I'm back from a maker of spray booths who sells through dealers to furniture and plastics finishers. They want a six-axis painting robot arm to sell with their booths, about 200 a year. It sits in the middle of the market: price matters, but not at the cost of stopped paint lines.

What they need:

- It carries 10 kg at the tool face, with the load's centre up to 100 mm ahead of that face, and reaches 2.2 m.
- The base turns at least 135° each way. The three large axes reach 100°/s and each wrist axis 300°/s. The wrist bends at least 120° any way round.
- It returns to a taught point within 0.5 mm, from whichever side it comes.
- Their tools have six M5 screws and one 5 mm dowel on a 70 mm circle. Two guns work side by side, with two colours and solvent, and paint and air at 6 bar. Hoses must not hang round the wrist, where they drip on the work or snag.
- The booth holds solvent vapour (zone 1) and overspray settles on everything. Clean compressed air is available.
- Supply is 400 V three-phase. Average draw at work should be no more than 800 W.
- The booth floor has four M20 anchors, 400 × 580 mm apart. Apart from the arm and what rides on it, nothing may stand or sweep further than 700 mm from the vertical axis. Their lifting gear and floor allow 750 kg.
- A collision or runaway must not break the machine at the ends of its travel.
- Dealers do the repairs. A fitter with hand tools and a small hoist must be able to change any motor in the booth.

The control cabinet stands outside the booth and isn't ours to design.

The designer's answer:

**What the load asks**

The hard pose is full reach with 10 kg. If the upper arm is 1,050 mm and the forearm 1,220 mm to the tool face, and I never let them come closer than 25° to a straight line, the reach is 1,050 cos 15° + 1,220 cos 10° = 2,216 mm. I estimate that weight and payload then ask 1,530 Nm at the shoulder. The other load cases are acceleration and a crash into the end stops.

Zone 1 settles much of the layout. Flameproof motors would be heavy where I can least afford weight, so I use ordinary servos in sealed rooms under air pressure. The air enters at the foot, follows the cables through hollow joints and leaves by a valve in the elbow's lid. A pressure switch and a flow switch release the drives. The wrist then holds nothing electrical, and its motors must sit further back.

**Where the heavy motors go**

A third main motor at the elbow is the obvious choice. Motor and reducer weigh 24 kg, and at full reach they would add 24 × 9.81 × 1.01 = 240 Nm to the shoulder. I put all three main drives in the turret instead. Axis 3 turns a torque tube on the shoulder's own line, and a crank of 72 mm radius and a straight rod inside the upper arm lead it to the elbow. The price is the 25° limit. At 1,200 Nm peak the rod bears 1,200 / (0.072 × sin 25°) = 39 kN, or 52 MPa at its 24 × 31 mm section.

Axes 1 and 2 each have a 2 kW, 6.4 Nm motor, a 23:102 gear pair and a 36.75:1 hollow reducer, together 163:1. That gives 1,040 Nm before losses, and I rate it at 880. At full reach the rod takes 390 of the 1,530 Nm to axis 3, whose reducer is good for 490. The remaining 1,140 would overload axis 2. A larger motor would draw current all day just to hold the arm up, so I fit a spring. It has a rate of 22 N/mm and is compressed 194 mm at full reach; 4.3 kN on a 139 mm lever takes off 590 Nm and leaves 550.

Axis 1 has no weight to lift. I estimate 490 J in it at full speed and reach, which means about 260 kg m², and 2,500 Nm peak brings that to speed in 0.2 s. Every end stop is a renewable damper for 560 J at 37 kN.

**A wrist that hoses can pass**

A common wrist with one right-angled bend joint folds the hoses sharply or leaves them outside. I use two joints tilted 35° to the line of the wrist, with three wedge-shaped housings. Half a turn bends it 4 × 35 = 140°, and no single joint bends the hoses by more than 70°. With 30° I'd have exactly 120° and nothing to spare.

Three 500 W gear motors in the elbow drive shafts along the forearm to three nested sleeves of 93, 67 and 61 teeth. The first turns the whole wrist, the second bends it through bevel gears, and the third turns the tool through two hollow idlers. A further bevel pair ties the third wedge to the first. Before losses the axes get 61, 76 and 51 Nm. With the wrist straight, the payload asks 98 N × (0.298 + 0.180) m × sin 35° = 27 Nm of the bend axis. The gears' bore is 50 mm. Nylon elbows of 39 mm bore keep the hoses off the teeth, and two 6 mm and two 8 mm lines pass easily.

Slim crossed-roller bearings carry the joints. Each wedge is the nut of its hub: screwed home, it clamps the bearing's inner ring, and three dowels carry the torque.

**Pieces, at 200 a year**

Two hundred a year pays for patterns but hardly for dies, so the housings are sand castings with milled joint faces. The foot is ductile iron and the turret cast iron, since weight does no harm there. Upper arm, elbow, forearm and wedges are A356 aluminium, heat treated.

The upper arm needs care. It bolts to the reducer on one side only, and a curved slot for the spring's anchor cuts most of its back round the shoulder. Two roofs, 42 mm thick, bridge the slot's ends. The long cover is structural: 22 screws and eight dowels close the section against twisting.

Base and motor plates are cut from 19 mm steel. Gears are 16MnCr5, turned, cut and case-hardened. The elbow turns on two taper roller bearings with a ground spacer between the cones. Motors, reducers, bearings, seals, dampers, valves and guns are bought.

**Cables and paint lines**

Motor wires and the bus cable rise through a 54 mm guard tube in the first reducer. The looms part at plugs under the dome, so the arm's loom can come out alone. Two small boards, one in the turret and one in the elbow, read the resolvers, which keeps those leads short.

Paint can't share this route, because a leak would fill the purged rooms. The booth's hoses lie in an energy chain in a half-round tray that turns with the turret. They climb outside the arm, to regulators on its back and the colour changer on the forearm; only those for control and gun air go in through the elbow. From the valves, the gun lines run along a trough in the forearm into the wrist.

**Building and repairing it**

Turret, first reducer and foot are built up and set on the base plate. Motor 1 goes in, then the shoulder drive as a bench-built unit, then motors 2 and 3. The arm follows, with elbow, cranks, spring and rod, then the wrist motors on their plate, forearm and wrist. Covers, tray and paint equipment come last.

Motors 2 and 3 come out under the dome; their brakes hold the arm, so the hoist must carry it meanwhile. Motor 1 has only 28 mm above it, so they must come out first. With both out, one hoist can't hold upper arm and forearm, so axes 2 and 3 each need a locking pin, its size still to be worked out. The wrist motors' screws lie behind the forearm's root, so the forearm comes off with the wrist on it, once the shaft couplings are loosened through plugged holes. Then the plate draws out with the three motors on it.

**Check against the brief**

- Payload 10 kg: met by the holding torques above; acceleration with full load to be tested.
- Reach 2.2 m: met, 2,216 mm.
- Base rotation: met, 150° each way.
- Large axes 100°/s: met, 110°/s for axes 1 and 2 and 125°/s for axis 3 at 3,000 rpm.
- Wrist 300°/s: met for each axis alone, counted at its joint. Roll reaches only 380°/s, because the bend motor must keep pace with it; moves of several wrist axes share this speed. Near 120° of bend the wrist itself folds at only about 250°/s; I must ask the buyer whether that is enough.
- Bend 120°: met, 140°.
- Return within 0.5 mm from either side: missed. The teeth are hardened and not ground, so bend has 21 minutes of play, or 0.0061 × (198 + 80) mm × sin 35° = 1.0 mm at the tool face. Tool rotation has 62 minutes. Approaches from one side may hold 0.5 mm; to be tested. The wrist's teeth must be ground, at a higher cost, and bend kept under 21 × 0.5 / 1.0 = 10 minutes, less what the other joints add. Axis 1 may use up all of that: one minute of play, common in such reducers, is 2,216 mm × 0.00029 = 0.64 mm at full reach, so its reducer has to be measured first, and changed for a closer one unless it has well under 0.5 / 0.64 = 0.8 minutes.
- Tool face: met, six M5 and a dowel on 70 mm.
- Two guns, two colours and solvent: met. Tightness at 6 bar: to be tested.
- Hoses at the wrist: met. They limit how far it can wind up.
- Zone 1 and overspray: purge, seals and the sockets outside the foot to be tested and certified.
- 400 V: met, all six motors are made for it. Average of 800 W: to be tested.
- Anchors: met, four 22 mm holes, 400 × 580 mm apart. Sweep of 700 mm: met, 605 mm at the tray's tabs.
- Mass 750 kg: met by estimate, 670 kg.
- End stops: missed, and still to be tested on the large axes; the wrist has none, so a runaway there could tear the hoses. Its roll and tool rotation each need a stop; how far the hoses can wind has to be tested first. The dampers take 560 J against 490, but only if the drive is cut at impact; a motor that still pushes at its peak adds 2,500 Nm × 0.025 / 0.165 = 380 J on axis 1. Axis 2 is worse: I estimate 440 J in it, its motor adds 2,500 Nm × 0.025 / 0.134 = 470 J, and its slot has no room for thicker dampers. So each large axis needs an intrinsically safe switch at either end of its travel that cuts the drives; whether they die before the dampers are spent has to be tested.
- Motor changes in the booth: missed for motor 1, which is slow and not safe until axes 2 and 3 can be pinned; possible for the other five, slow for the wrist; to be tried with a fitter.
- No stopped paint lines: not shown; the life of gears, bearings, hoses and twisting cables has yet to be worked out.
- Price: not costed.

Two trade-offs remain. With the forearm level, the upper arm can lean only 65° either way. And each wedge, like the tool flange, is reamed together with its hub, so dealers must stock them as pairs.

I have yet to put the four changes asked for above into the model that follows, and each of them holds up its release.

design.py (build123d, millimetres) builds the pieces and their assembly, and ends with product, the parts list, where each made piece names the folder of its shop programs. Its other words: bodies: what moves as one, the first standing still; joins: how the copies of a body hold; joints: a tree, each at 0 in the pose drawn; loops: pins that close a linkage; couples: gears, screws, belts and cables; springs: their two ends; order: each copy with the way it comes from, and how far; show: about six seconds of the product at work; stands: false if it is held, hung or bolted down; mounted: what a wall, door or bench holds; yearly: how many are made in a year; spec: the ratings, loads, sizes and flows of such a product; drives: what moves each axis; tools: tool points with their payload; harnesses: wires and cables with their ends, holds and runs, cut to length; tolerances: datums, sizes and fits that matter, by piece. Part 1 of 6:

FILE: design.py
"""Six-axis painting robot with a three-wedge hollow wrist: 10 kg, reach 2.2 m, air purged."""
import functools
import math
from bisect import bisect
from itertools import accumulate

from build123d import *

SUB, MEET = Mode.SUBTRACT, Mode.INTERSECT
UP, DOWN = (Align.CENTER, Align.CENTER, Align.MIN), (Align.CENTER, Align.CENTER, Align.MAX)
OVER, SIDE, AHEAD = Rot(180, 0, 0), Rot(90, 0, 0), Rot(0, 90, 0)  # z turned down, toward -y, toward +x


def sin(degrees):
    return math.sin(math.radians(degrees))


def cos(degrees):
    return math.cos(math.radians(degrees))


def tan(degrees):
    return math.tan(math.radians(degrees))


def polar(radius, degrees):
    return radius * cos(degrees), radius * sin(degrees)


def circle(pcd, angles):
    return [polar(pcd / 2, a) for a in angles]


def spaced(count, start=0.0):
    return [start + k * 360 / count for k in range(count)]


def corners(length, width):
    return [(x * length / 2, y * width / 2) for x in (-1, 1) for y in (-1, 1)]


# ---------------------------------------------------------------- axes and pose
SHOULDER_Z, ARM_LENGTH, FOREARM_LENGTH = 660, 1050, 1220
LEAN, DROOP, ROLL, TWIST, SPIN = 13, 25, -90, 11, 92  # arm back, forearm down, axis 4, oblique joints, axis 6
SWIVEL_RANGE, ARM_RANGE, FOREARM_RANGE = (-150, 150), (-70, 75), (-60, 35)  # the arm forward from upright, the forearm up from level
PLATE, DRAFT = 19.05, 1.3  # 3/4 inch plate; sand castings
GASKET_SHEET, GASKET = 1.2, 1  # FKM sheet as cut, and as the screws squeeze it
EDGE_BREAK = 0.3  # on the cut edges of plates, bars and sheets that a hand meets

# ---------------------------------------------------------------- fasteners
# Every screw and set screw gets thread locker; metal joint faces, and threads that pass through a purged wall, get sealant
PITCH = {3: 0.5, 4: 0.7, 5: 0.8, 6: 1, 8: 1.25, 10: 1.5, 12: 1.75, 16: 2}
CLEAR = {3: 3.4, 4: 4.5, 5: 5.5, 6: 6.6, 8: 9, 10: 11, 12: 13.5, 16: 17.5, 20: 22}
CAP_HEAD = {3: (5.5, 2.5), 4: (7, 3), 5: (8.5, 4), 6: (10, 5), 8: (13, 6), 10: (16, 8), 12: (18, 10), 16: (24, 14)}  # ISO 4762: head, key
BUTTON_HEAD = {3: (5.7, 1.65, 2), 4: (7.6, 2.2, 2.5), 5: (9.5, 2.75, 3), 6: (10.5, 3.3, 4)}  # ISO 7380: head, height, key
SUNK_HEAD = (6.72, 1.86, 2)  # ISO 10642 M3: head, height, key
PRESS, SLIDE = 0.03, 0.12  # interference of a pressed bearing ring; play of a milled seat round a reducer
WASHERS, LOCK_WASHER, LUG_T = {5: (5.3, 10, 1), 6: (6.4, 12, 1.6), 12: (13, 24, 2.5)}, (6.4, 11, 0.7), 1  # ISO 7089, DIN 6798 A6, ring terminal
CLIP_T, GROOVE_W, GROOVE_DEPTH = 1.2, 1.3, 0.8  # spiral retaining rings
NUTS, TAPER_PLUG = {6: (10, 5.2), 12: (18, 10.8)}, (8, 1, 8)  # ISO 4032: flats, height; DIN 906: thread, pitch, length
# Every end stop is a crash damper that is struck along its axis. It takes 560 J in 25 mm, at 37 kN in the end, and is renewed afterwards.
# At full speed and reach, with their rotors, axis 1 brings 490 J, axis 2 with its weight 440, and axis 3 brings 100 to each of its cranks
BUFFER_D, BUFFER_LENGTH, BUFFER_THREAD, BUFFER_STUD = 32, 48, 12, 10

# ---------------------------------------------------------------- main drives
MODULE, WHEEL_TEETH, PINION_TEETH, WHEEL_WIDTH, BACKLASH = 2, 102, 23, 14, 0.16
MOTOR_OFFSET = MODULE * (WHEEL_TEETH + PINION_TEETH) / 2
MOTOR_FLANGE, MOTOR_EAR, MOTOR_SPIGOT, MOTOR_LENGTH, MOTOR_SHAFT = 130, 12, 110, 200, 19
MOTOR_BOLTS, MOTOR_SEAT, PINION_HOLE = circle(145, spaced(4, 45)), 4, 58
MOTOR_SOCKETS = [(0, 72, -70), (0, 72, -105)]  # power and brake, resolver
LARGE = dict(body=200, flange=250, seat=22, top=46, case=66, face=76, output=180, bolt=12, out_bolt=12, ratio=36.75,
             bolts=circle(226, spaced(8, 22.5)), out_bolts=circle(146, spaced(8)))
SMALL = dict(body=182, flange=222, seat=20, top=40, case=58, face=66, output=160, bolt=8, out_bolt=10, ratio=32.54,
             bolts=circle(204, spaced(8)), out_bolts=circle(116, spaced(8)))
INPUT_D, INPUT_BORE, INPUT_PILOT, INPUT_BOLTS = 84, 63, 2, circle(76, spaced(4, 45))
GEAR_Z, LID_Z = -2, -18  # centre gear and motor plate, from a reducer's input face
MOTOR_Z = LID_Z - PLATE
# The spur stages run in semi-fluid grease (NLGI 00). Shaft seals on the centre tubes shut their rooms, and each room has a plug to fill it and one to drain it
CENTRE_SEAL, CABLE_TUBE_SEAL = (60, 85, 8), (38, 52, 7)
GUARD_D, GUARD_BORE, GUARD_LENGTH = 62, 54, 114
CABLE_TUBE, CABLE_TUBE_SEAT, CABLE_TUBE_BUSH = (31.75, 38.1, 292), 36, (36, 40, 20)  # stands still inside the reducers of axes 2 and 3
MOTOR_ANGLES = {1: -90, 2: -123, 3: -57}

# ---------------------------------------------------------------- base
BASE_LENGTH, BASE_WIDTH = 750, 660
ANCHORS, LOCATORS = corners(400, 580), [(-345, 200), (345, 200)]
FOOT_LENGTH, FOOT_WIDTH, FOOT_SOLE, FOOT_HEIGHT = 640, 460, 56, 131
FOOT_BOLTS, FOOT_ROOM, FOOT_CEILING = corners(588, 388), 180, 106
TUNNEL_WIDTH, TUNNEL_TOP, TUNNEL_WALL, PAD_Z = 180, 100, 17, 105
DRUM_POSTS = circle(470, spaced(4, 45))
SWIVEL_STOP, SWIVEL_STOP_Z, STOP_LUG = (155, 55), 153, (153, 192, 20)  # angle and set-back of the buffers; their lug's inner and outer end and half height
FOOT_SEAL_BORE, FOOT_SEAL_CORD = 200, 4
PANEL_T, PANEL_BOLTS = 6.35, corners(162, 78)
PANEL_PORTS = {"power": (-14, 4), "signal": (30, 4), "sensor": (62, 18), "purge": (-57, 8), "switch": (60, -14), "post": (0, -22), "earth": (-52, -19)}
PANEL_THREADS = {"power": 32, "signal": 25, "sensor": 16, "purge": 16, "switch": 10, "post": 8, "earth": 6}
SWIVEL_D, SWIVEL_BOLTS, SWIVEL_DOWELS = 424, circle(380, (-50, -18, 18, 54, 90, 126, 162, 198, 230)), circle(380, (36, 214))
TOOLING_HOLES = circle(320, spaced(4, 45))
DOG_AT, DOG_D, DOG_HEAD, DOG_TIP, DOG_LENGTH = (165, 0), 50, (56, 6), 40, 48  # 37 kN from a buffer bend it by 130 MPa, and press on its socket's edge with 210
SWIVEL_FILL, SWIVEL_DRAIN_Z = (80, 20), -6

# ---------------------------------------------------------------- turret
# rows: height, half width, reach to the arm's side, reach to the dome's side, fullness of the two sides
TURRET_ROWS = [(275, 166, -166, 206, 2.0, 3.4), (322, 166, -166, 208, 2.0, 3.6), (352, 172, -184, 216, 2.3, 4.0), (400, 172, -184, 236, 2.4, 4.0),
               (440, 172, -176, 258, 2.5, 3.9), (480, 172, -150, 280, 2.6, 3.7), (550, 170, -132, 302, 2.6, 3.4), (620, 165, -130, 298, 2.6, 3.2),
               (680, 157, -130, 258, 2.6, 3.0), (735, 138, -130, 178, 2.6, 2.8), (778, 104, -126, 104, 2.6, 2.6), (802, 60, -118, 48, 2.6, 2.4), (810, 24, -108, 14, 2.4, 2.2)]
TURRET_WALL, TURRET_FLOOR = 11, 29
TURRET_WAIST = 315  # from here the wall's inside drops straight, so that its root is thick and fed from the floor
SEAM_AT, SEAM_TILT = (0, 175, 430), 25
DOME_BOLTS, DOME_LUG_H = [(-72, 402), (72, 402), (-105, -81), (105, -81)], 22
RING_D, RING_BACK, RING_FRONT = 336, 100, 156
RING_BOLTS, RING_DOWELS = circle(292, (8, 44, 64, 116, 136, 172, 212, 328)), circle(300, (21, 159))
FACE_SEAL = (314, 328, 4)  # bore, outside, depth of its groove
HOUSING_R, HOUSING_DEPTH, HOUSING_SINK, SMALL_Z = 122, 122, 13, -4
HOUSING_BOLTS, HOUSING_DOWELS = circle(254, (32, 148, -14, 194, 270)), circle(254, (-4, 184))
RING_DOWEL, HOUSING_DOWEL = (12, 18), (8, 14)  # diameter and depth of their holes
DOWEL_SLOT = 2  # a slot that takes the second dowel of a pair is this much longer than wide
HOUSING_LOBE, SHOULDER_FILL = 35, (75, 60)
HATCH, HATCH_T, HATCH_Z, HATCH_X, BADGE_Z = (108, 84), 3.04, 452, 174, 576
NECK_PLATE, NECK_PLATE_Z, NECK_Y = (80, 40), 322, -178
BAR_X, BAR_Z, BAR_BOLTS, BAR_HOLES = 178, 328, (0, 130), [(-100, 0), (42, 0)]
REAR_BAR_X = -200
PLUG_AT, PLUG_RING = (173, -18, 360), (16.2, 20, 1.5)
BOARD, BOARD_CORNER, BOARD_BOLTS, BOARD_POST = (100, 64, 1.6), 2, corners(92, 56), 10
BOARD_SOCKETS = {1: (-36, -21), 2: (-21, -21), 3: (-28, 25), 4: (-3, 25), 5: (22, 25)}  # pin 1 of bus in, bus out and three resolvers
BOARD_AT, MAST_AT, MAST_LENGTH, POST_LENGTH, POST_D = (0, 66), (-43, 0), 180, 52, 12
EARTH_AT = {"turret": (50, 0), "arm": (118, 450), "elbow": (0, -88)}  # on the shoulder plate, in the vertical arm, on the fitting plate

# ---------------------------------------------------------------- vertical arm
ARM_FACE, ARM_BACK, ARM_WALL, ARM_RIM = 289, 178, 10, 15
ARM_R, ARM_BACK_R = (176, 116), (160, 113)  # at the shoulder and the elbow
HUB_BACK, HUB_FLOOR, HUB_CREASE, HEAD_BACK = 158, 190, 226, 136
HEAD_FLOOR, HEAD_FILLET = 20, 8  # the floor that carries the boss of the elbow's bearings
HUB_LUG = (170, 28, 10)  # angle, width and height of the lug behind the hub
PAD_FACE, BACK_CLAMP_AT, CLIP_SCREWS, CLIP_EYE = 172, (-50, 390), [(84, 570), (66, 760)], (13.5, 8.3)  # on the arm's back
# The cover closes the arm's section against torsion: it lies on the rim metal to metal, on anaerobic flange sealant.
# Blind dowels place it; their sockets have 0.3 of room, which the sealant fills, so that all of them share the shear
COVER_RIM, COVER_CROWN, COVER_PITCH, COVER_DOWEL = 7, 10, 140, (8, 11, 5)  # a dowel's diameter, and its length in the arm and in the cover
RAIL_Z, RAILS = ARM_FACE + COVER_RIM + COVER_CROWN, [(80, 150), (1050, 92)]  # place along the arm, half span of the screws
# Axis 3 at its 1200 N m peak, with the forearm 25 degrees off the arm, puts 39 kN on the rod: 52 MPa in its shank, which buckles at 170 kN,
# 160 MPa in the pins and their seats, half the static rating of the eyes' bearings, and two thirds of the torque tube's
CRANK_R, CRANK_Z, CRANK_T, CRANK_HUB, CRANK_EYE, HEXAGON = 72, 206, 30, 100, 56, 52
NUT_D, NUT_T, SHAFT_BORE = 50, 14, 40  # GUK 10 self-locking nut
TUBE_FLANGE_T, TUBE_BEARING, TUBE_BEARING_Z = 16, (60, 72, 25), 176.5  # NK 60/25 in the arm's hub
ROD_Z, ROD_T, ROD_EYE, ROD_SHANK = 253, 31.75, 60, (24, 40)  # width at the ends and in the middle
ROD_EYE_T, ROD_FACING, ROD_LAND = 31, 0.4, 44  # the eyes as ground; what that takes off the plate's underside, and how far along the shank
ROD_BEARING, ROD_WASHER, PIN_HEAD = (35, 45, 30), (35, 52, 1), (41, 3)  # NK 35/30, AS 3552
# Two 32013 X stand back to back, their cups on a shoulder of the arm. The nut clamps cones, spacers and crank solid; the cone spacer is ground to the pair for 0.03 of preload
ELBOW_BEARING, ELBOW_BEARING_Z, ELBOW_SEAL = (65, 100, 23), (145, 177), (80, 100, 7)
ELBOW_CUP, CUP_SHOULDER, CUP_Z = (17.5, 85.6, 17), 91, (ELBOW_BEARING_Z[0] + ELBOW_BEARING[2], ELBOW_BEARING_Z[1])  # ISO 355: a cup's width, least bore and angle
ELBOW_SEAT, TUBE_SEAT, SEAT_TOP = ELBOW_BEARING[1] - 0.08, TUBE_BEARING[1] - 0.04, CRANK_Z - 2  # S7 and P7
SPRING_R, SPRING_TOP, SPRING_Z = 140, 925, 221  # the balancer's two pins, and its middle plane
SPRING_D, SPRING_WIRE, SPRING_COILS, SPRING_FREE = 53, 9.5, 46, 727
CAN_D, CAN_WALL, CAN_SEAT, CAN_RIM, CAN_BUSH = 58, 1.5, 707, 4, (12, 16, 12)  # the spring's seat is measured from the upper pin
PULL_D, PISTON_SEAT, PISTON_T = 12, 725, 10  # the piston's is measured from the lower pin
EYE_D, EYE_REACH, EYE_THREAD, EYE_BEARING = 32, 38, 16, (16, 22, 16)  # HK 1616
EYE_TAP, EYE_CORE = EYE_THREAD + 3, (10.3, 22.5)  # an eye's thread, and its core hole, which stops short of the bearing's seat
PILOT, STUD, PIN_FACE = 20, 16, SPRING_Z - EYE_BEARING[2] / 2 - 0.5  # depth of a spring pin's pilot, length of its M12, face that it stands on
ANCHOR, ANCHOR_BOLTS, ANCHOR_FLOOR, ANCHOR_HEADS = (68, 24, 6), [(-21, 0), (21, 0)], RING_FRONT - 18, 181
ANCHOR_HEAD, ANCHOR_BOSS, ARM_SLOT = (121, 155, 160, 195), 28, (113, 157, -21, 206)  # the head's radii and faces; the slot's radii and ends
SLOT_ROOFS, SLOT_ROOF = [(-32, 10), (175, 217)], (104, 199, 241)  # roofs over the slot's ends tie the hub to the wall: their angles; inner radius, underside and top
SLOT_WINDOW, SLOT_FILLET = (2, 183), 5  # between these angles the slot is open for the balancer's eye, and a collar on the hub joins the roofs; the fillet under them
ARM_STOP, ARM_STOP_Z, OVERRUN = (134, 143, 38), 178, 1  # radius, angle and set-back of the anchor block's buffers, which meet the slot's ends a degree past the range
# Both cranks carry buffers, which meet lugs of the arm together, 22 degrees before the dead centre, and give 7 more. The elbow's stop the forearm and the shoulder's the motor,
# so the rod bears only the difference, 25 kN
CRANK_STOP, CRANK_STOP_Z, CRANK_SWING, CRANK_FAN = (73, 110, 36), 17, 68, 196
CRANK_LUG, CRANK_LUG_TOP = (55, 106, 23), 241  # inner and outer end, thickness
CRANK_STOPS, CRANK_STOP_BACKS = circle(180, (71, -71)), [(40, 75), (-75, -40)]  # and the crank these
TIE_POSTS, POST_Z = [(129, 345), (104, 600), (84, 850)], 206  # beyond the sweep of the balancer

# ---------------------------------------------------------------- elbow and forearm
# rows: place along the forearm, half height, reach to the arm's side, reach to the far side, fullness of the two sides
ELBOW_ROWS = [(-150, 112, -114, 114, 6, 6), (-90, 120, -119, 119, 6, 6), (122, 126, -125, 125, 7, 7), (160, 119, -122, 122, 8, 8), (192, 110, -120, 120, 9, 9)]
ELBOW_CREASE, ELBOW_PAD, ELBOW_PAD_X = 2, (48, 62, 3), -55  # the row at which its nose begins; half length, half width and height of the pad on its back
ELBOW_REAR, ELBOW_FRONT, ELBOW_WALL, ELBOW_BOSS, ELBOW_BOSS_D = -150, 192, 8, 134, 226
ELBOW_FLANGE, ELBOW_FLANGE_T, ELBOW_BOLTS = 150, 18, circle(122, spaced(8, 22.5))
LID_BOLTS, LID_DEPTH = corners(176, 176) + [(-99, 0), (99, 0)], 58
LID_RIM, LID_SEAT, LID_SEAT_D = 10.5, 9, 11  # its rim as cast, and the spot faces under the screws
ELBOW_MOUTH, LID_MOUTH = (172, 206, 14), (180, 190, 44)
LID_GLANDS, LID_BOARD_AT, LID_OUTLET = [(48, 54), (48, 5)], (0, -48), (-42, 42)
FITTING_PLATE, ELBOW_MAST_AT = (208, 232, 12.7), (0, -40)
FITTINGS = [(z, y) for z in (-62, -34, 38, 66) for y in (-60, -88)]
AIR_WAYS, AIR_D = (2, 6), 8  # which of them carry the guns' air, and the size of its tubes
ROOT_BOLTS, PLATE_BOLTS, EDGE_BOLTS = [(z, y) for z in (-95, 95) for y in (-16, 40, 88)], [(-95, -90), (95, -90)], [(0, -110)]
ROOT_DOWELS, ROOT_DOWEL = [(-95, 12), (95, 12)], (8, 12)  # through forearm, fitting plate and elbow
ROOT_X, ROOT_T, TIP_X, TIP_T, FOREARM_WALL, FOREARM_FLAT = ELBOW_FRONT + FITTING_PLATE[2], 12, 884, 14, 5, -30
FOREARM_ROWS = [(210, 86, -36, 108, 5, 3.4), (320, 79, -36, 102, 5, 3.2), (560, 74, -36, 92, 5, 2.9), (876, 71, -36, 86, 5, 2.6)]
TROUGH_X, TROUGH_HALF, TROUGH_TIE = 600, 28, 750
VALVE_PLATE_BOLTS, GUARD_BOLTS = [(350, -50), (350, 50), (668, -52), (668, 52)], [(x, z) for x in (738, 834) for z in (-48, 48)]
VALVE_PLATE_T, VALVE_AT, CHANGER_AT, VALVE_BOLTS = 9.53, (415, -8), (575, 0), [(-30, 0), (30, 0)]
METER_AT, GAUGE_AT = (232, -164), (256, -236)

# ---------------------------------------------------------------- wrist; lengths from the first oblique joint
WRIST_X, OBLIQUE, APEX = 1022, 35, 72  # APEX: from either oblique joint to where their axes meet
WRIST_BORE, LINER_D, LINER_BORE, LINER_BEND, LINER_COLLAR = 50, 44, 39, 25, 49.4  # the gears' bore, and the elbows that line it
LINER_LEGS, LINER_RING, LINER_GROOVE = {OBLIQUE: 20, 2 * OBLIQUE: 32}, (45, 2.5), (45.7, 3.3, 2.5)  # O-ring; its groove's diameter, width and land
LINER_ENTRY = (50.8, 9, 7.5)  # bore under the teeth; start and end of its lead-in, from the liner's end
FLANGE_Z = round(FOREARM_LENGTH - WRIST_X - 2 * APEX * cos(OBLIQUE))
COLLAR_D, COLLAR_NOSE_D, COLLAR_BACK, COLLAR_FRONT, CAP_T = 170, 144, -118, -36, 8
COLLAR_BOLTS, COLLAR_DOWELS, CAP_BOLTS = circle(155, spaced(4, 45)), circle(154, (0, 180)), circle(135, spaced(6))
# At the 130 N m peak the bend pinion's teeth, the worst off, bear 460 MPa at the root and 1510 on the flank
WRIST_MODULE, WRIST_PINIONS, WRIST_TEETH, WRIST_FACES = 1.25, {4: 17, 5: 17, 6: 23}, {4: 93, 5: 67, 6: 61}, {4: 14, 5: 18, 6: 10}
WRIST_GEAR_Z, SHAFT_ANGLES, GEARHEADS = {4: -84, 5: -103, 6: -121}, {4: 90, 5: 172, 6: 8}, {4: 7, 5: 12, 6: 12}
SHAFT_AT = {n: polar(WRIST_MODULE * (WRIST_TEETH[n] + WRIST_PINIONS[n]) / 2, a) for n, a in SHAFT_ANGLES.items()}
SHAFT_D, SHAFT_WALL, SHAFT_LENGTH, SHAFT_SEAT = 20, 3, 618, 30  # tubes, pressed and pinned onto the pinions
GEARHEAD_SHAFT, COUPLING, COUPLING_Z, COUPLING_SCREWS = 14, (40, 54), 15, (14.5, 8)  # its clamp screws: off the axis, and from each end
QUILL_D, QUILL_BACK, QUILL_COLLAR, PINION_BEARING, PINION_WASHER = 25, -168, (28, 3), (15, 21, 16), (15.1, 24, 1)  # a sleeve with two HK 1516 reaches up to each pinion's teeth
GEARHEAD_BOLTS, GEARMOTOR_LENGTH, GEARMOTOR_SOCKETS = circle(52, spaced(4, 45)), 200, [(0, 38, -150), (0, 38, -182)]
# hollow bevel gears, all 1:1: inner and outer radius, teeth, angle between the two axes
FLANGE_BEVEL, IDLER_BEVEL = (25, 30, 20, OBLIQUE), (25, 30, 20, 2 * OBLIQUE)
BEND_BEVEL, TIE_BEVEL = (41, 47, 36, OBLIQUE), (33.5, 39, 28, 2 * OBLIQUE)
ADDENDUM, DEDENDUM = 0.75, 1.0  # stub teeth
# The teeth are hardened after cutting, so their backlash allows for 0.16 and 0.2 of run-out. That leaves 7 minutes of play in axis 4, 21 in axis 5 (and 13 in its tie) and 62 in axis 6.
# The bevels are set from their measured mounting distances, by the shims of the two sleeves, the idlers and the tie gear's foot; no hub is moved for it
WRIST_BACKLASH, BEVEL_BACKLASH, SHIM, TIE_SHIM = 0.12, 0.15, 0.5, 0.46
ROLL_BEARING, BEND_BEARING, MIDDLE_BEARING, FLANGE_BEARING, IDLER_BEARING = (110, 126, 8), (90, 106, 8), (80, 96, 8), (60, 76, 8), (60, 71, 5)
BEND_SEAT, TIE_SEAT, FLANGE_SEAT, SLEEVE_5_SEAT, SLEEVE_6_SEAT = 19, 26, 15, -62, -46
# Sleeves and idlers have two bearings each. Their thin rings are pressed lightly, each on a seat ground to its measured size, and shimmed tight between a shoulder and a retaining ring
RING_PRESS, TAIL_CAGE, TAIL_CAGE_Z = 0.004, (60, 65, 20), -103  # K 60 x 65 x 20, between the tails of the spin and bend sleeves
TAIL_PRESS = 0.02  # the bend sleeve's rear bearing has no retaining ring, so its outer seat is tighter and holds it
BEND_TOP, FLANGE_TOP = BEND_SEAT + BEND_BEARING[2], FLANGE_SEAT + FLANGE_BEARING[2]
# The four joints' bearings come up to 0.12 under width. A peeled shim under each ring makes it up to 8.50, so the nip holds, and the nut is tight where its dowel holes meet
PRESSER_T, PRESSER_RIM, NIP, WIPER_T = 3, 8, 0.04, 1.6  # a screwed ring clamps each outer ring, which stands proud of its wedge by the nip
WEAR_T, WEAR_PRESS = 0.3, 0.08  # the joints' seals run on hard, ground wear sleeves
FIRST_SEAM, SECOND_SEAM, THIRD_SEAM, SEAM_GAP = BEND_TOP + PRESSER_T, TIE_SEAT - PRESSER_T, FLANGE_TOP + CAP_T, 0.5
WEDGE_D = [size[1] + 2 * PRESSER_RIM for size in (BEND_BEARING, MIDDLE_BEARING, FLANGE_BEARING)]
FLANGE_SEAL, SLEEVE_SEAL, SLEEVE_SEAL_Z = (65, 75, 5), (55, 63, 5), -135
# Each wedge, and the tool flange, is the nut of its hub: screwed home, it clamps the bearing's inner ring. The pair is reamed, home on a gauge ring, for three dowels with a pulling thread, which carry the torque.
# rows: the hub's diameter, the ring's face, the hub's end, height and first angle of the dowels
HUBS = {"roll": (ROLL_BEARING[0], COLLAR_FRONT, -20, -24, 60), "bend": (BEND_BEARING[0], BEND_TOP, 39, 35, 0),
        "tie": (MIDDLE_BEARING[0], TIE_SEAT, 14, 18.3, 60), "flange": (FLANGE_BEARING[0], FLANGE_TOP, 45, 39, 98)}
HUB_PILOT, HUB_RELIEF, HUB_PITCH, HUB_DOWEL = 3, 1.8, 1, 5 - PRESS
MARK = (2, 0.6)  # calibration dimples
FLANGE_D, FLANGE_BOLTS, FLANGE_DOWEL = 84, circle(70, (30, 150, 210, 330, 90, 270)), circle(70, (0,))

# ---------------------------------------------------------------- tool
ADAPTER_D, ADAPTER_T, ADAPTER_LIP = 92, 10, 4
BRACKET_W, BRACKET_T, BRACKET_Y, BRACKET_BOLTS = 42, 14, -26, [(-11, -33), (11, -33)]
GUN_BLOCK, GUN_BLOCK_AT, GUN_TILT, GUN_Y = (62, 68, 40), (26, 0, 138), -20, (-12, 28)
GUN_PORTS = [(y, z, x) for y in GUN_Y for z, x in ((-9, 12), (9, -3))]  # inlet on top, and the height of its passage to the gun
GUN_WAYS, GUN_THREAD = [(5, 4.2, 4.2, 3.5), (10, 9, 6.5, 5.8)] * 2, 11  # paint and air: thread, its core hole, passage and cross hole; the threads' length
GUN_RINGS, GUN_RING_CORD, GUN_RING_DEPTH = [5, 7] * 2, 1.5, 1.15  # an O-ring round each cross hole, squeezed by 23 %
GUN_SCREWS = [(x, y) for x in (-14, 22) for y in (-8, 8)]  # the ports lie between them
GUN_BOLTS, BLOCK_BOLTS, BLOCK_DOWEL, BRACKET_SEAM = [(x, y + middle) for middle in GUN_Y for x, y in GUN_SCREWS], [(6, 0)], [(-5, 0)], (1.2, 0.4)

# ---------------------------------------------------------------- tray and dress
TRAY_R, TRAY_Z, TRAY_H, TRAY_T, TRAY_TAIL, TRAY_END = 572, 135, 168, 2.66, 178, 77
GUARD_R, GUARD_ARC, DRUM_R, DRUM_ARC = 356, (-245, -76), 261, (0.05, 359.95)
BAR_T, BAR_H, SPOKE_Y, DRUM_LUG_T = 9.53, 48, 203, 6.35
TAB, TAB_BOLTS = (32, 152, 7.94), [(16, -12), (16, 12)]
CHAIN_R, CHAIN_W, CHAIN_H, CHAIN_ARC = (536, 300), 66, 148, (-84, -3, -146)  # moving end, bend, inner end
END_BRACKET_ARC, END_BRACKET_T, END_BRACKET_PLAY = (CHAIN_ARC[2] - 2, CHAIN_ARC[2] + 12), 5.8, 0.8
# The chain's inner run lies on a shelf that stands with the drum. Only the floor outside it turns, so the booth's hoses come up through the shelf's gap unswept
SHELF_R, SHELF_ARC, FLOOR_R = 337, (END_BRACKET_ARC[1] + 0.2, 120), 341
CONDUIT_D, CONDUIT_PITCH, HOSE_D, TUBE_D, CLAMP_H, CLAMP_W, RAIL_T, RAIL_SLOT = 34, 36, 12, 6, 22.5, 30, 9.53, (11, 3)
TWIN_CLAMP = dict(ends=(-50, 66), conduits=(-CONDUIT_PITCH / 2, CONDUIT_PITCH / 2), hose=56, bolts=[(-42, 0), (42, 0)])
SINGLE_CLAMP = dict(ends=(-32, 48), conduits=(0,), hose=38, bolts=[(-25, 0), (25, 0)])
RAIL_CLAMPS = [[(15, TWIN_CLAMP), (-97, SINGLE_CLAMP)], [(-20, TWIN_CLAMP)]]
TRAY_CLAMPS, TRAY_CLAMP_Z, STAY_ANGLE = (-60, -143), 286, -83


# ---------------------------------------------------------------- frames
FOOT = Pos(0, 0, PLATE)
PANEL = FOOT * Pos(-FOOT_LENGTH / 2 - 4, 0, TUNNEL_TOP / 2 + 1) * Rot(0, -90, 0) * Rot(0, 0, 90)
SWIVEL = FOOT * Pos(0, 0, FOOT_HEIGHT + LARGE["face"]) * OVER
TURRET_Z = SWIVEL.position.Z - MOTOR_Z
SEAM = Location(Plane(SEAM_AT, (-1, 0, 0), (0, cos(SEAM_TILT), sin(SEAM_TILT))))
HATCH_FACE = Location(Plane((HATCH_X, 0, HATCH_Z), (0, 1, 0), (1, 0, 0)))
NECK_FACE, SIDE_PAD = Pos(0, NECK_Y, NECK_PLATE_Z) * SIDE, Pos(0, -197, 396) * SIDE
FRONT_BAR = Location(Plane((BAR_X, 0, BAR_Z), (0, 1, 0), (1, 0, 0)))
PLUG = Pos(*PLUG_AT) * AHEAD
REAR_BAR = Location(Plane((REAR_BAR_X, 0, BAR_Z), (0, 1, 0), (-1, 0, 0)))
SHOULDER = Pos(0, 0, SHOULDER_Z) * SIDE
INPUT = {1: SWIVEL, 2: SHOULDER * Pos(0, 0, RING_BACK), 3: SHOULDER * Pos(0, 0, SMALL_Z)}
ARM = SHOULDER * Rot(0, 0, LEAN)
BACK_CLAMP = Pos(*BACK_CLAMP_AT, PAD_FACE - CLAMP_H) * OVER * Rot(0, 0, 90)  # in the arm's frame
CRANK = SHOULDER * Rot(0, 0, -DROOP)
ELBOW = ARM * Pos(0, ARM_LENGTH) * Rot(0, 0, -LEAN - DROOP)
ROD = CRANK * Pos(-CRANK_R, 0, ROD_Z + 0.1 - ROD_FACING) * Rot(0, 0, LEAN + DROOP)
ANCHOR_PIN, TOP_PIN = SHOULDER * Pos(0, SPRING_R), ARM * Pos(0, SPRING_TOP)
SPRING_LINE = ANCHOR_PIN.position - TOP_PIN.position
CAN = Location(Plane((TOP_PIN * Pos(0, 0, SPRING_Z)).position, (0, 1, 0), SPRING_LINE))  # z from the upper pin to the lower
PULL = CAN * Pos(0, 0, SPRING_LINE.length)
SWIVEL_DRAIN = Rot(0, 0, MOTOR_ANGLES[1]) * Pos(SWIVEL_D / 2, 0, SWIVEL_DRAIN_Z) * AHEAD  # in the swivel's frame
SHOULDER_DRAIN = Pos(*polar(MOTOR_OFFSET, MOTOR_ANGLES[3]), 15) * Rot(0, 0, -45) * Pos(HOUSING_LOBE + 1, 0) * AHEAD  # in the shoulder's frame; it looks at the hatch
FORE = ELBOW * SIDE.inverse()
LID_FACE = Pos(ELBOW_REAR, 0, 0) * AHEAD * OVER
COLLAR = FORE * Pos(WRIST_X, 0, 0) * AHEAD
TILT = Rot(0, OBLIQUE, 0)
ACROSS = Pos(0, 0, APEX) * Rot(0, -2 * OBLIQUE, 0) * Pos(0, 0, APEX) * OVER  # the second oblique joint in the middle wedge, z toward the apex
BACK_TILT = Rot(0, -OBLIQUE, 0) * OVER  # the same joint in the third wedge
WEDGE_1 = COLLAR * Rot(0, 0, ROLL)
WEDGE_2 = WEDGE_1 * TILT * Rot(0, 0, TWIST)
WEDGE_3 = WEDGE_2 * ACROSS * Rot(0, 0, TWIST) * BACK_TILT.inverse()
FLANGE = WEDGE_3 * Rot(0, 0, SPIN)
TOOL = FLANGE * Pos(0, 0, FLANGE_Z)
GUN = Pos(*GUN_BLOCK_AT) * Rot(0, GUN_TILT, 0)


# ================================================================ features
def at(points, z=0.0, frame=Location(), down=False):
    """Places on the face at z of a frame; their z points out of the material."""
    return [frame * Pos(x, y, z) * (OVER if down else Location()) for x, y in points]


def radial(radius, z, angles, frame=Location()):
    return [frame * Rot(0, 0, a) * Pos(radius, 0, z) * AHEAD for a in angles]


def disc(d, z0, z1, points=((0, 0),), frame=Location(), mode=Mode.ADD):
    with Locations(*at(points, z0, frame)):
        Cylinder(d / 2, z1 - z0, align=UP, mode=mode)


def bore(d, z0, z1, points=((0, 0),), frame=Location()):
    disc(d, z0, z1, points, frame, SUB)


def boss(d0, d1, z0, z1, points=((0, 0),), frame=Location(), mode=Mode.ADD):
    """A drafted boss, d0 across at z0 and d1 at z1."""
    with Locations(*at(points, z0, frame, z1 < z0)):
        Cone(d0 / 2, d1 / 2, abs(z1 - z0), align=UP, mode=mode)


def block(x0, x1, y0, y1, z0, z1, frame=Location(), mode=Mode.ADD):
    with Locations(frame * Pos(x0, y0, z0)):
        Box(x1 - x0, y1 - y0, z1 - z0, align=Align.MIN, mode=mode)


def drill(places, d, depth, above=0.0):
    with Locations(*[p * Pos(0, 0, above) for p in places]):
        Cylinder(d / 2, depth + above, align=DOWN, mode=SUB)


def tap(places, m, depth):
    """A blind thread, drilled three pitches deeper."""
    drill(places, m, depth)
    drill(places, round(m - PITCH[m] + 0.01, 1), depth + 3 * PITCH[m])


def plug_holes(places, depth):
    """The threads of taper plugs, and the passages behind them."""
    d, pitch, length = TAPER_PLUG
    drill(places, d, min(length + 3, depth), 2)
    drill(places, d - pitch, depth)


def outline(points, frame=Location()):
    return frame * Face(Wire.make_polygon([Vector(*p) for p in points]))


def rounded(length, width, radius, frame=Location()):
    face = outline([(x * length / 2, y * width / 2) for x, y in ((-1, -1), (1, -1), (1, 1), (-1, 1))])
    return frame * blunt(face, radius)


def run(z, *steps):
    """Corners (diameter, z) of a stepped contour that starts at z; each step is (diameter, the z at which it ends)."""
    ends = [z, *(end for _, end in steps)]
    return [(d, v) for (d, _), a, b in zip(steps, ends, ends[1:]) for v in (a, b)]


def half_section(outside, inside=0, lead=0.4):
    """The face that is revolved for a turned piece. inside: corners, or a plain bore. Square outer corners get a lead-in, except at narrow grooves."""
    if not isinstance(inside, list):
        inside = [(inside, outside[0][1]), (inside, outside[-1][1])]
    loop, points = [Vector(d / 2, z) for d, z in outside + inside[::-1]], []
    for k, here in enumerate(loop):
        before, back, on, after = (loop[(k + i) % len(loop)] for i in (-2, -1, 1, 2))
        come, go = here - back, on - here
        grooved = any(abs(abs(a.Y - b.Y) - GROOVE_W) < 1e-6 for a, b in ((before, back), (on, after)))
        if lead and here.X > 0 and come.cross(go).Z > 0 and abs(come.dot(go)) < 1e-9 and min(come.length, go.length) > 2.2 * lead and not grooved:
            points += [here - come.normalized() * lead, here + go.normalized() * lead]
        else:
            points.append(here)
    return outline([(p.X, 0, p.Y) for p in points])


def involute(module, teeth, radius, backlash):
    """Half the angle that a tooth fills at a radius, in radians."""
    pitch = module * teeth / 2
    roll = [math.acos(min(1, pitch * cos(20) / r)) for r in (pitch, radius)]
    return (math.pi * module / 2 - backlash / 2) / (2 * pitch) + math.tan(roll[0]) - roll[0] - math.tan(roll[1]) + roll[1]


def spur_gaps(module, teeth, z, backlash=BACKLASH):
    """What the hob takes from a blank: all outside the teeth, of which one points along x."""
    pitch = module * teeth / 2
    root, tip = pitch - 1.25 * module, pitch + 1.1 * module
    start, edges = max(root, pitch * cos(20)), []
    for a in spaced(teeth):
        left, right = ([(*polar(r, a + side * math.degrees(involute(module, teeth, r, backlash))), z) for r in (root, start, (2 * start + tip) / 3, tip)] for side in (-1, 1))
        following = (*polar(root, a + 360 / teeth - math.degrees(involute(module, teeth, root, backlash))), z)
        edges += [Edge.make_three_point_arc(*left[1:]), Edge.make_line(left[3], right[3]), Edge.make_three_point_arc(*right[1:]), Edge.make_line(right[0], following)]
        edges += [Edge.make_line(*flank[:2]) for flank in (left, right) if start > root]
    return Face(Wire.make_circle(tip + module, Plane.XY.offset(z)), [Wire(edges)])


def bevel_point(gear, across, height):
    """A point of a bevel gear whose teeth look up at an apex in the origin: across and above the pitch point on x at the outer radius."""
    _, radius, _, angle = gear
    return Vector(radius + height * sin(angle / 2), across, -radius * tan(angle / 2) + height * cos(angle / 2))


def bevel_flank(gear):
    """Root, pitch and tip point of one flank of the gap on x, by Tredgold's equivalent spur gear."""
    _, radius, teeth, angle = gear
    module, spur = 2 * radius / teeth, radius / sin(angle / 2)
    turns = [(r, math.pi * module / (2 * spur) - involute(module, 2 * spur / module, r, BEVEL_BACKLASH)) for r in (spur - DEDENDUM * module, spur, spur + module)]
    return [bevel_point(gear, r * math.sin(t), r * math.cos(t) - spur) for r, t in turns]


def bevel_tips(gear, apex, way):
    """Corners (diameter, z) of the tip cone, inner and outer; way is 1 for teeth that look up at the apex, -1 for down."""
    tip = bevel_point(gear, 0, ADDENDUM * 2 * gear[1] / gear[2])
    return [(2 * r, round(apex + way * tip.Z * r / tip.X, 2)) for r in gear[:2]]


def bevel_gaps(gear, apex, way, tooth_on_x):
    flank, rims = bevel_flank(gear), []
    for size in ((gear[0] - 0.5) / flank[2].X, (gear[1] + 0.2) / flank[0].X):
        left, right = ([Vector(p.X, side * p.Y, p.Z) * size for p in flank] for side in (1, -1))
        rims.append(Wire([Edge.make_three_point_arc(*left), Edge.make_line(left[2], right[2]), Edge.make_three_point_arc(*right[::-1]), Edge.make_line(right[0], left[0])]))
    gap = Solid.make_loft(rims, ruled=True)
    return [Pos(0, 0, apex) * Rot(0, 0, a) * (OVER if way < 0 else Location()) * gap for a in spaced(gear[2], tooth_on_x * 180 / gear[2])]


def keyway(d, width, z0, z1):
    """DIN 6885 keyway in a hub."""
    block(0, d / 2 + width / 2 - 0.2, -width / 2, width / 2, z0, z1, mode=SUB)


def key_outline(d, width, length, z):
    """The floor of a DIN 6885 key seat in a shaft, on its x side."""
    return rounded(length, width, width / 2 - 0.01, Pos(d / 2 - width / 2 - 0.5, 0, z) * AHEAD)


def section(place, half, near, far, near_n, far_n, draft=0.0):
    """The outline across z: from near to far in y, widest at y = 0 and drafted from there. Fullness 2 is an ellipse, 6 nearly square."""
    edges = []
    for reach, power in ((far, far_n), (near, near_n)):
        turns = [k * math.pi / 400 for k in range(401)]
        fine = [Vector(half * math.copysign(abs(math.cos(t)) ** (2 / power), math.cos(t)), reach * abs(math.sin(t)) ** (2 / power) * (0 < k < 400), place) for k, t in enumerate(turns)]
        fine = [Vector(p.X * (1 - abs(p.Y) * tan(draft) / half), p.Y, p.Z) for p in fine]
        way = [0, *accumulate((b - a).length for a, b in zip(fine, fine[1:]))]
        spots = [(bisect(way, s := way[-1] * k / 16) - 1, s) for k in range(1, 16)]
        points = [fine[0], *(fine[i] + (fine[i + 1] - fine[i]) * ((s - way[i]) / (way[i + 1] - way[i])) for i, s in spots), fine[-1]]
        ends = [Vector(-tan(draft), math.copysign(1, side * reach)) * way[-1] / 16 for side in (1, -1)]
        edges.append(Edge.make_spline(points, ends, parameters=list(range(17)), scale=False))
    return Wire(edges)


def even(rows, count):
    """Rows at even steps, on curves that pass through the given ones and never overshoot them."""
    steps = [math.hypot(b[0] - a[0], max(abs(v - u) for u, v in zip(a[1:4], b[1:4]))) for a, b in zip(rows, rows[1:])]
    rates = [[(v - u) / h for u, v in zip(a, b)] for a, b, h in zip(rows, rows[1:], steps)]
    slopes = [rates[0], *([2 * p * q / (p + q) if p * q > 0 else 0 for p, q in zip(a, b)] for a, b in zip(rates, rates[1:])), rates[-1]]
    out = []
    for i in range(count):
        s, k = i * sum(steps) / (count - 1), 0
        while k < len(steps) - 1 and s > steps[k]:
            s, k = s - steps[k], k + 1
        t, h = s / steps[k], steps[k]
        out.append([(1 + 2 * t) * (1 - t) ** 2 * a + t * (1 - t) ** 2 * h * p + t * t * (3 - 2 * t) * b + t * t * (t - 1) * h * q for a, b, p, q in zip(rows[k], rows[k + 1], slopes[k], slopes[k + 1])])
    return out


def skin(rows, wall=0.0, count=12, draft=DRAFT):
    """A smooth body along z through rows; with a wall, the room inside it."""
    pairs = [(rows[max(k - 1, 0)], rows[min(k + 1, len(rows) - 1)]) for k in range(len(rows))]
    leans = [math.atan2(b[1] - a[1], b[0] - a[0]) for a, b in pairs]
    inner = [(r[0] + wall * math.sin(t), r[1] - wall * math.cos(t), r[2] + wall, r[3] - wall * (1 + abs(math.sin(t)) / 4), *r[4:]) for r, t in zip(rows, leans)]
    return Solid.make_loft([section(*r, draft) for r in even(inner, count)])


def arm_outline(radii, z, inset=0.0):
    """The tapered outline of the vertical arm, round both of its axes."""
    low, high = (r - inset for r in radii)
    a = math.degrees(math.asin((low - high) / ARM_LENGTH))
    (x0, y0), (x1, y1) = polar(low, a), polar(high, a)
    y1 += ARM_LENGTH
    return Face(Wire([Edge.make_line((x0, y0, z), (x1, y1, z)), Edge.make_three_point_arc((x1, y1, z), (0, ARM_LENGTH + high, z), (-x1, y1, z)),
                      Edge.make_line((-x1, y1, z), (-x0, y0, z)), Edge.make_three_point_arc((-x0, y0, z), (0, -low, z), (x0, y0, z))]))


def sector(r0, r1, a0, a1, z=0.0):
    inner, outer = ([(*polar(r, a), z) for a in (a0, (a0 + a1) / 2, a1)] for r in (r0, r1))
    return Face(Wire([Edge.make_line(inner[0], outer[0]), Edge.make_three_point_arc(*outer), Edge.make_line(outer[2], inner[2]), Edge.make_three_point_arc(*inner[::-1])]))


def blunt(face, radius):
    return face.fillet_2d(radius, face.vertices())


def rise(face, height, mode=Mode.ADD):
    """Extrudes a level face upward."""
    extrude(face, height, dir=(0, 0, 1), mode=mode)


def break_edges(part, faces=None):
    """Breaks the outline on both sides of a piece that lies flat, or round the given faces."""
    faces = faces or [part.faces().sort_by(Axis.Z)[k] for k in (0, -1)]
    chamfer([edge for face in faces for edge in face.outer_wire().edges()], EDGE_BREAK)


def break_rims(wall):
    """Breaks the edges of a rolled wall's two rims and two ends."""
    break_edges(wall, [face for face in wall.faces().filter_by(GeomType.PLANE) if face.edges().sort_by(SortBy.LENGTH)[0].length < 1.1 * TRAY_T])


def dowel_slot(pair, d, frame=Location()):
    return rounded(d + DOWEL_SLOT, d, d / 2 - 0.01, frame * Pos(*pair[1]))


def dowel_seats(pair, d, depth, z, frame=Location()):
    """Seats from z upward for a pair of dowels that lies along x: a hole for the first, and for the second a slot that points at it."""
    bore(d, z, z + depth, pair[:1], frame)
    extrude(dowel_slot(pair, d, frame * Pos(0, 0, z)), depth, dir=Plane(frame).z_dir, mode=SUB)


def around(centre, points):
    return [(centre[0] + x, centre[1] + y) for x, y in points]


def buffer_seats(radius, angle, back, z, frame=Location()):
    """The places of two buffers on something that lies on -x. Each looks away from it, along the tangent to a circle at the angle, from that far back."""
    return [frame * Rot(0, 0, side * angle) * Pos(radius, side * back, z) * Rot(side * 90, 0, 0) for side in (1, -1)]


def struck(stop, turns, corners):
    """Two level outlines, given outward from the axis and onward from each buffer's nose, where these stand when turned to the two ends of their travel."""
    _, angle, back = stop
    return [outline([(u, side * (back - BUFFER_LENGTH - v)) for u, v in corners], Rot(0, 0, side * angle + turn)) for side, turn in zip((1, -1), turns)]


def on_rim(pitches):
    """Points on the two straight sides of the arm's rim."""
    return [(side * (ARM_R[0] - ARM_RIM / 2 - (ARM_R[0] - ARM_R[1]) * k * COVER_PITCH / ARM_LENGTH), k * COVER_PITCH) for k in pitches for side in (-1, 1)]


def oblong(x0, x1, y0, y1):
    return [(x0, y0), (x1, y0), (x1, y1), (x0, y1)]


SWIVEL_SEATS, CRANK_SEATS = buffer_seats(DOG_AT[0], *SWIVEL_STOP, SWIVEL_STOP_Z), buffer_seats(*CRANK_STOP, CRANK_STOP_Z)
ANCHOR_SEATS = buffer_seats(*ARM_STOP, ARM_STOP_Z, Pos(0, -SPRING_R) * Rot(0, 0, -90))
ARM_TURNS, CRANK_TURNS = (ARM_RANGE[0] - OVERRUN - 90, ARM_RANGE[1] + OVERRUN - 90), (-CRANK_SWING, CRANK_SWING)
# what the mill clears in front of the arm's stop faces
SLOT_ENDS = [Pos(0, 0, HUB_BACK) * blunt(face, 6.5) for face in struck(ARM_STOP, ARM_TURNS, oblong(ARM_SLOT[0] - 2, ARM_SLOT[1], -16, 0))]
LUG_FACES = [Pos(0, y, SEAT_TOP + 1) * blunt(face, 9.6) for y in (0, ARM_LENGTH) for face in struck(CRANK_STOP, CRANK_TURNS, oblong(44, 100, -20, 0))]
MOTOR_AT = {n: polar(MOTOR_OFFSET, a) for n, a in MOTOR_ANGLES.items()}
COVER_BOLTS = [*circle(2 * ARM_R[0] - ARM_RIM, range(-158, 0, 34)), *on_rim([k + 0.5 for k in range(7)]), *around((0, ARM_LENGTH), circle(2 * ARM_R[1] - 12, (0, 90, 180)))]
COVER_DOWELS, COVER_JACKS = on_rim((1, 3, 5, 6.75)), on_rim([7])  # screws in the two jacking threads break the sealant
RAIL_BOLTS = [(side * half, y) for y, half in RAILS for side in (-1, 1)]
BACK_CLAMP_BOLTS = around(BACK_CLAMP_AT, [(y, x) for x, y in SINGLE_CLAMP["bolts"]])
REGULATORS, REGULATOR_BOLTS = [(112, 232), (100, 352), (92, 452)], [(0, -24), (0, 24)]


# ================================================================ castings
@functools.cache
def foot_body():
    near, far, half = STOP_LUG
    with BuildPart() as p:
        loft([rounded(FOOT_LENGTH - less, FOOT_WIDTH - less, 50 - less / 2, Pos(0, 0, z)) for z, less in ((0, 0), (FOOT_SOLE, 6))], ruled=True)
        boss(290, 230, FOOT_SOLE, FOOT_HEIGHT + 4)
        loft([rounded(FOOT_LENGTH / 2 + more, TUNNEL_WIDTH + more, 6, Pos(-FOOT_LENGTH / 4 - 7, 0, z)) for z, more in ((0, 5), (TUNNEL_TOP, 0))], ruled=True)
        boss(56, 40, FOOT_SOLE, PAD_Z, DRUM_POSTS)
        loft([rounded(length, width, 8, Pos(2 - DOG_AT[0], 0, z)) for length, width, z in ((76, TUNNEL_WIDTH - 6, TUNNEL_TOP), (72, 130, SWIVEL_STOP_Z - half))])  # the stop of axis 1
        loft([blunt(outline([(-near + grow, -12 - grow), (-near + grow, 12 + grow), (-far - grow, 30.5 + 2 * grow), (-far - grow, -30.5 - 2 * grow)], Pos(0, 0, SWIVEL_STOP_Z + z)), 2) for grow, z in ((1, -half), (0, half - 2))])
    return p.part

@functools.cache
def foot_room():
    with BuildPart() as p:
        disc(FOOT_ROOM, -4, FOOT_CEILING - 3)
        disc(70, 0, FOOT_HEIGHT + 5)
        extrude(rounded(TUNNEL_TOP - 2 * TUNNEL_WALL, TUNNEL_WIDTH - 2 * TUNNEL_WALL, 12, Pos(0, 0, TUNNEL_TOP / 2) * AHEAD), -FOOT_LENGTH / 2 - 10)
    return p.part


def buffer_threads(seats):
    tap(seats, BUFFER_THREAD, BUFFER_STUD + 3)


def make_foot():
    panel = FOOT.inverse() * PANEL
    with BuildPart() as p:
        add(foot_body())
        add(foot_room(), mode=SUB)
        block(-100, 100, -60, 60, 0, 20, panel, SUB)
        bore(LARGE["output"] + SLIDE, FOOT_HEIGHT, FOOT_HEIGHT + 5)
        bore(CLEAR[12], FOOT_CEILING, FOOT_HEIGHT, LARGE["out_bolts"])
        bore(22, FOOT_CEILING - 4, FOOT_CEILING, LARGE["out_bolts"])
        bore(CLEAR[16], 0, FOOT_SOLE, FOOT_BOLTS)
        bore(30, FOOT_SOLE - 4, FOOT_SOLE, FOOT_BOLTS)
        revolve(half_section(run(0, (FOOT_SEAL_BORE + 11, 3.2)), FOOT_SEAL_BORE, 0), Axis.Z, mode=SUB)
        tap(at(DRUM_POSTS, PAD_Z), 8, 16)
        for seat in SWIVEL_SEATS:
            block(-30, 30, -STOP_LUG[2], STOP_LUG[2], 0, 10, seat, SUB)
        buffer_threads(SWIVEL_SEATS)
        tap(at(PANEL_BOLTS, 0, panel), 5, 12)
    return p.part


def swivel_pocket(z, stock=0.0):
    with BuildSketch(Plane.XY.offset(z)) as s:
        Circle(106 - stock)
        with Locations(MOTOR_AT[1]):
            Circle(30 - stock)
    return s.sketch


def make_swivel_housing():
    with BuildPart() as p:
        boss(SWIVEL_D, SWIVEL_D - 3, LID_Z, LARGE["seat"])
        rise(swivel_pocket(LID_Z), -LID_Z, SUB)
        bore(LARGE["body"] + SLIDE, 0, LARGE["seat"])
        tap(at(LARGE["bolts"], LARGE["seat"]), 12, 19)
        bore(DOG_D, LID_Z, LARGE["seat"], [DOG_AT])
        bore(DOG_HEAD[0] + 1, LID_Z, LID_Z + DOG_HEAD[1], [DOG_AT])
        plug_holes([SWIVEL_DRAIN], 60)
        bore(CLEAR[10], LID_Z, LARGE["seat"], SWIVEL_BOLTS)
        bore(8, LID_Z, LARGE["seat"], SWIVEL_DOWELS)
        bore(18, LID_Z, LARGE["seat"], TOOLING_HOLES)
    return p.part


@functools.cache
def turret_skin(wall=0):
    return skin(TURRET_ROWS, wall, 26, 0)


@functools.cache
def seam_outline(inset=0):
    """The oval on which turret and dome meet, in the seam's frame."""
    rim = SEAM.inverse() * turret_skin().split(Plane(SEAM), Keep.TOP).faces().filter_by(Plane(SEAM))[0].outer_wire()
    spots = [(rim.position_at(k / 40), rim.tangent_at(k / 40).cross(Vector(0, 0, 1))) for k in range(40)]
    points = [p + n * math.copysign(inset, n.dot(rim.center(CenterOf.BOUNDING_BOX) - p)) for p, n in spots]
    return Face(Wire([Edge.make_spline([Vector(p.X, p.Y) for p in points], periodic=True)]))


def housing_outline(z, grow=0.0):
    """The gear housing: a drum with a lobe for each pinion, and ribs for its bolts and dowels."""
    with BuildSketch(Plane.XY.offset(z)) as s:
        Circle(HOUSING_R + grow)
        with Locations(MOTOR_AT[2], MOTOR_AT[3]):
            Circle(HOUSING_LOBE + grow)
        with Locations(*HOUSING_BOLTS[:2], HOUSING_BOLTS[4]):
            Circle(9 + grow)
        with Locations(*circle(236, (-9, 189))):
            Circle(23 + grow)
    return s.sketch


def badge_pad():
    """The raised field above the hatch."""
    with BuildPart() as p:
        loft([rounded(120 + grow, 38 + grow, 18, HATCH_FACE * Pos(4, BADGE_Z - HATCH_Z, z)) for grow, z in ((6, -30), (0, 2))])
        boss(54, 48, -30, 2, [(-14, BADGE_Z - HATCH_Z - 22)], HATCH_FACE)
        add(Pos(2.5, 0, 0) * turret_skin(), mode=MEET)
    return p.part


@functools.cache
def turret_body():
    with BuildPart() as p:
        add(turret_skin())
        block(-300, 300, -300, 600, 0, 300, SEAM, SUB)
        bore(RING_D + 3, RING_BACK, 250, frame=SHOULDER)
        add(SHOULDER * Solid.revolve(half_section([(230, -8), (306, 45), (RING_D, 92), (RING_D, RING_BACK)], lead=0), 360, Axis.Z))
        disc(SWIVEL_D, TURRET_Z, TURRET_Z + TURRET_FLOOR)
        extrude(Face(section(*TURRET_ROWS[0])), TURRET_ROWS[0][0] - TURRET_Z, dir=(0, 0, -1))
        loft([rounded(170, 104, 16, Pos(0, -140, 398) * SIDE), rounded(146, 84, 12, SIDE_PAD)])
        loft([rounded(HATCH[0] + grow, HATCH[1] + grow, 10, HATCH_FACE * Pos(0, 0, z)) for grow, z in ((8, -14), (2, 0))])
        loft([rounded(NECK_PLATE[0] + grow, NECK_PLATE[1] + grow, 6, NECK_FACE * Pos(0, 0, z)) for grow, z in ((14, -24), (8, 0))])
        boss(38, 28, -46, 0, [(y, 0) for y in BAR_BOLTS], FRONT_BAR)
        boss(40, 28, -68, 0, [(y, 0) for y in BAR_BOLTS], REAR_BAR)
        boss(36, 32, -10, 0, frame=PLUG)
        disc(30, -44, 0, DOME_BOLTS, SEAM)
        loft([rounded(18 + grow, 22 + grow, 3, Pos(x, 14 - RING_BACK, SHOULDER_Z + 112) * AHEAD) for grow, x in ((3, 96), (0, 136))])  # calibration lug
        add(badge_pad())
    return p.part


@functools.cache
def turret_room():
    with BuildPart() as p:
        add(turret_skin(TURRET_WALL))
        block(-300, 300, -300, 600, -10, 300, SEAM, SUB)
        block(-300, 300, -300, 300, 200, TURRET_WAIST, mode=SUB)
        waist = p.faces().sort_by(Axis.Z)[0]
        loft([waist, Pos(0, 0, TURRET_Z + TURRET_FLOOR - TURRET_WAIST) * waist], ruled=True)
        bore(RING_D + 26, RING_BACK - 29, 250, frame=SHOULDER)
        extrude(SEAM * Pos(0, 0, -14) * seam_outline(TURRET_WALL + 5), 18, dir=Plane(SEAM).z_dir)
        extrude(SHOULDER * housing_outline(RING_BACK - 44, 4), 48, dir=(0, -1, 0))
        disc(290, TURRET_Z - 4, TURRET_Z + TURRET_FLOOR + 2)
        rise(rounded(MOTOR_FLANGE + 22, MOTOR_FLANGE + 6, 22, Pos(0, MOTOR_OFFSET, TURRET_Z - 4)), TURRET_FLOOR + 6)
        extrude(rounded(HATCH[0] - 32, HATCH[1] - 28, 10, HATCH_FACE * Pos(0, 0, 4)), -30)
        bore(22, -30, 5, DOME_BOLTS, SEAM)
        bore(26, -29, 0, frame=FRONT_BAR)
    return p.part


def make_turret():
    with BuildPart() as p:
        add(turret_body())
        add(turret_room(), mode=SUB)
        tap(at(SWIVEL_BOLTS, MOTOR_Z, SWIVEL) + at(RING_BOLTS, RING_BACK, SHOULDER), 10, 18.5)
        drill(at(SWIVEL_DOWELS, MOTOR_Z, SWIVEL), 8, 14)
        dowel_seats(RING_DOWELS, *RING_DOWEL, RING_BACK - RING_DOWEL[1], SHOULDER)
        tap(at(DOME_BOLTS, 0, SEAM), 8, 19)
        tap([place for frame in (FRONT_BAR, REAR_BAR) for place in at([(y, 0) for y in BAR_BOLTS], 0, frame)], 10, 14)
        drill([PLUG], 16, 24)  # M16 x 1.5
        tap(at(corners(HATCH[0] - 16, HATCH[1] - 16), 0, HATCH_FACE) + at(corners(NECK_PLATE[0] - 14, NECK_PLATE[1] - 14), 0, NECK_FACE), 4, 8)
    return p.part


@functools.cache
def dome_body():
    """In the seam's frame."""
    with BuildPart() as p:
        add(SEAM.inverse() * turret_skin())
        block(-400, 400, -400, 700, -600, 0, mode=SUB)
        boss(30, 27, 0, DOME_LUG_H + 2, DOME_BOLTS)
    return p.part


@functools.cache
def dome_room():
    with BuildPart() as p:
        add(SEAM.inverse() * turret_skin(8))
        block(-400, 400, -400, 700, -600, 8, mode=SUB)
        rise(Pos(0, 0, -4) * seam_outline(TURRET_WALL + 5), 13)
    return p.part


def make_dome():
    with BuildPart() as p:
        add(dome_body())
        add(dome_room(), mode=SUB)
        bore(CLEAR[8], 0, DOME_LUG_H, DOME_BOLTS)
        bore(15, DOME_LUG_H, DOME_LUG_H + 40, DOME_BOLTS)
    return p.part


def gear_pocket(z, radius, motors, stock=0.0):
    with BuildSketch(Plane.XY.offset(z)) as s:
        Circle(radius - stock)
        with Locations(*[MOTOR_AT[n] for n in motors]):
            Circle(28 - stock)
    return s.sketch


HOUSING_BACK, SMALL_SEAT, LAY_BEARING_Z = RING_BACK - HOUSING_DEPTH, SMALL_Z + SMALL["top"], 54


def gear_housing_body(stock=0.0):
    return Solid.make_loft([housing_outline(z, grow).face().outer_wire() for z, grow in ((HOUSING_BACK - stock, 0), (RING_BACK + stock, 2.4))], ruled=True)


def make_gear_housing():
    with BuildPart() as p:
        add(gear_housing_body())
        rise(gear_pocket(HOUSING_BACK, 113, (2, 3)), SMALL_SEAT - HOUSING_BACK, SUB)
        rise(gear_pocket(RING_BACK - 20, 108, (2, 3)), 20, SUB)
        bore(SMALL["body"] + SLIDE, SMALL_SEAT, RING_BACK)
        bore(36, SMALL_SEAT, RING_BACK, [MOTOR_AT[2]])
        bore(14, SMALL_SEAT, RING_BACK, [MOTOR_AT[3]])  # joins the two grease rooms
        bore(42 - PRESS / 3, LAY_BEARING_Z, RING_BACK, [MOTOR_AT[2]])  # 6004
        plug_holes([SHOULDER_DRAIN], 10)
        tap(at(SMALL["bolts"], SMALL_SEAT, down=True), 8, 17)
        bore(CLEAR[8], HOUSING_BACK, RING_BACK, HOUSING_BOLTS)
        drill(at(HOUSING_DOWELS, RING_BACK) + at(HOUSING_DOWELS, HOUSING_BACK, down=True), *HOUSING_DOWEL)
    return p.part
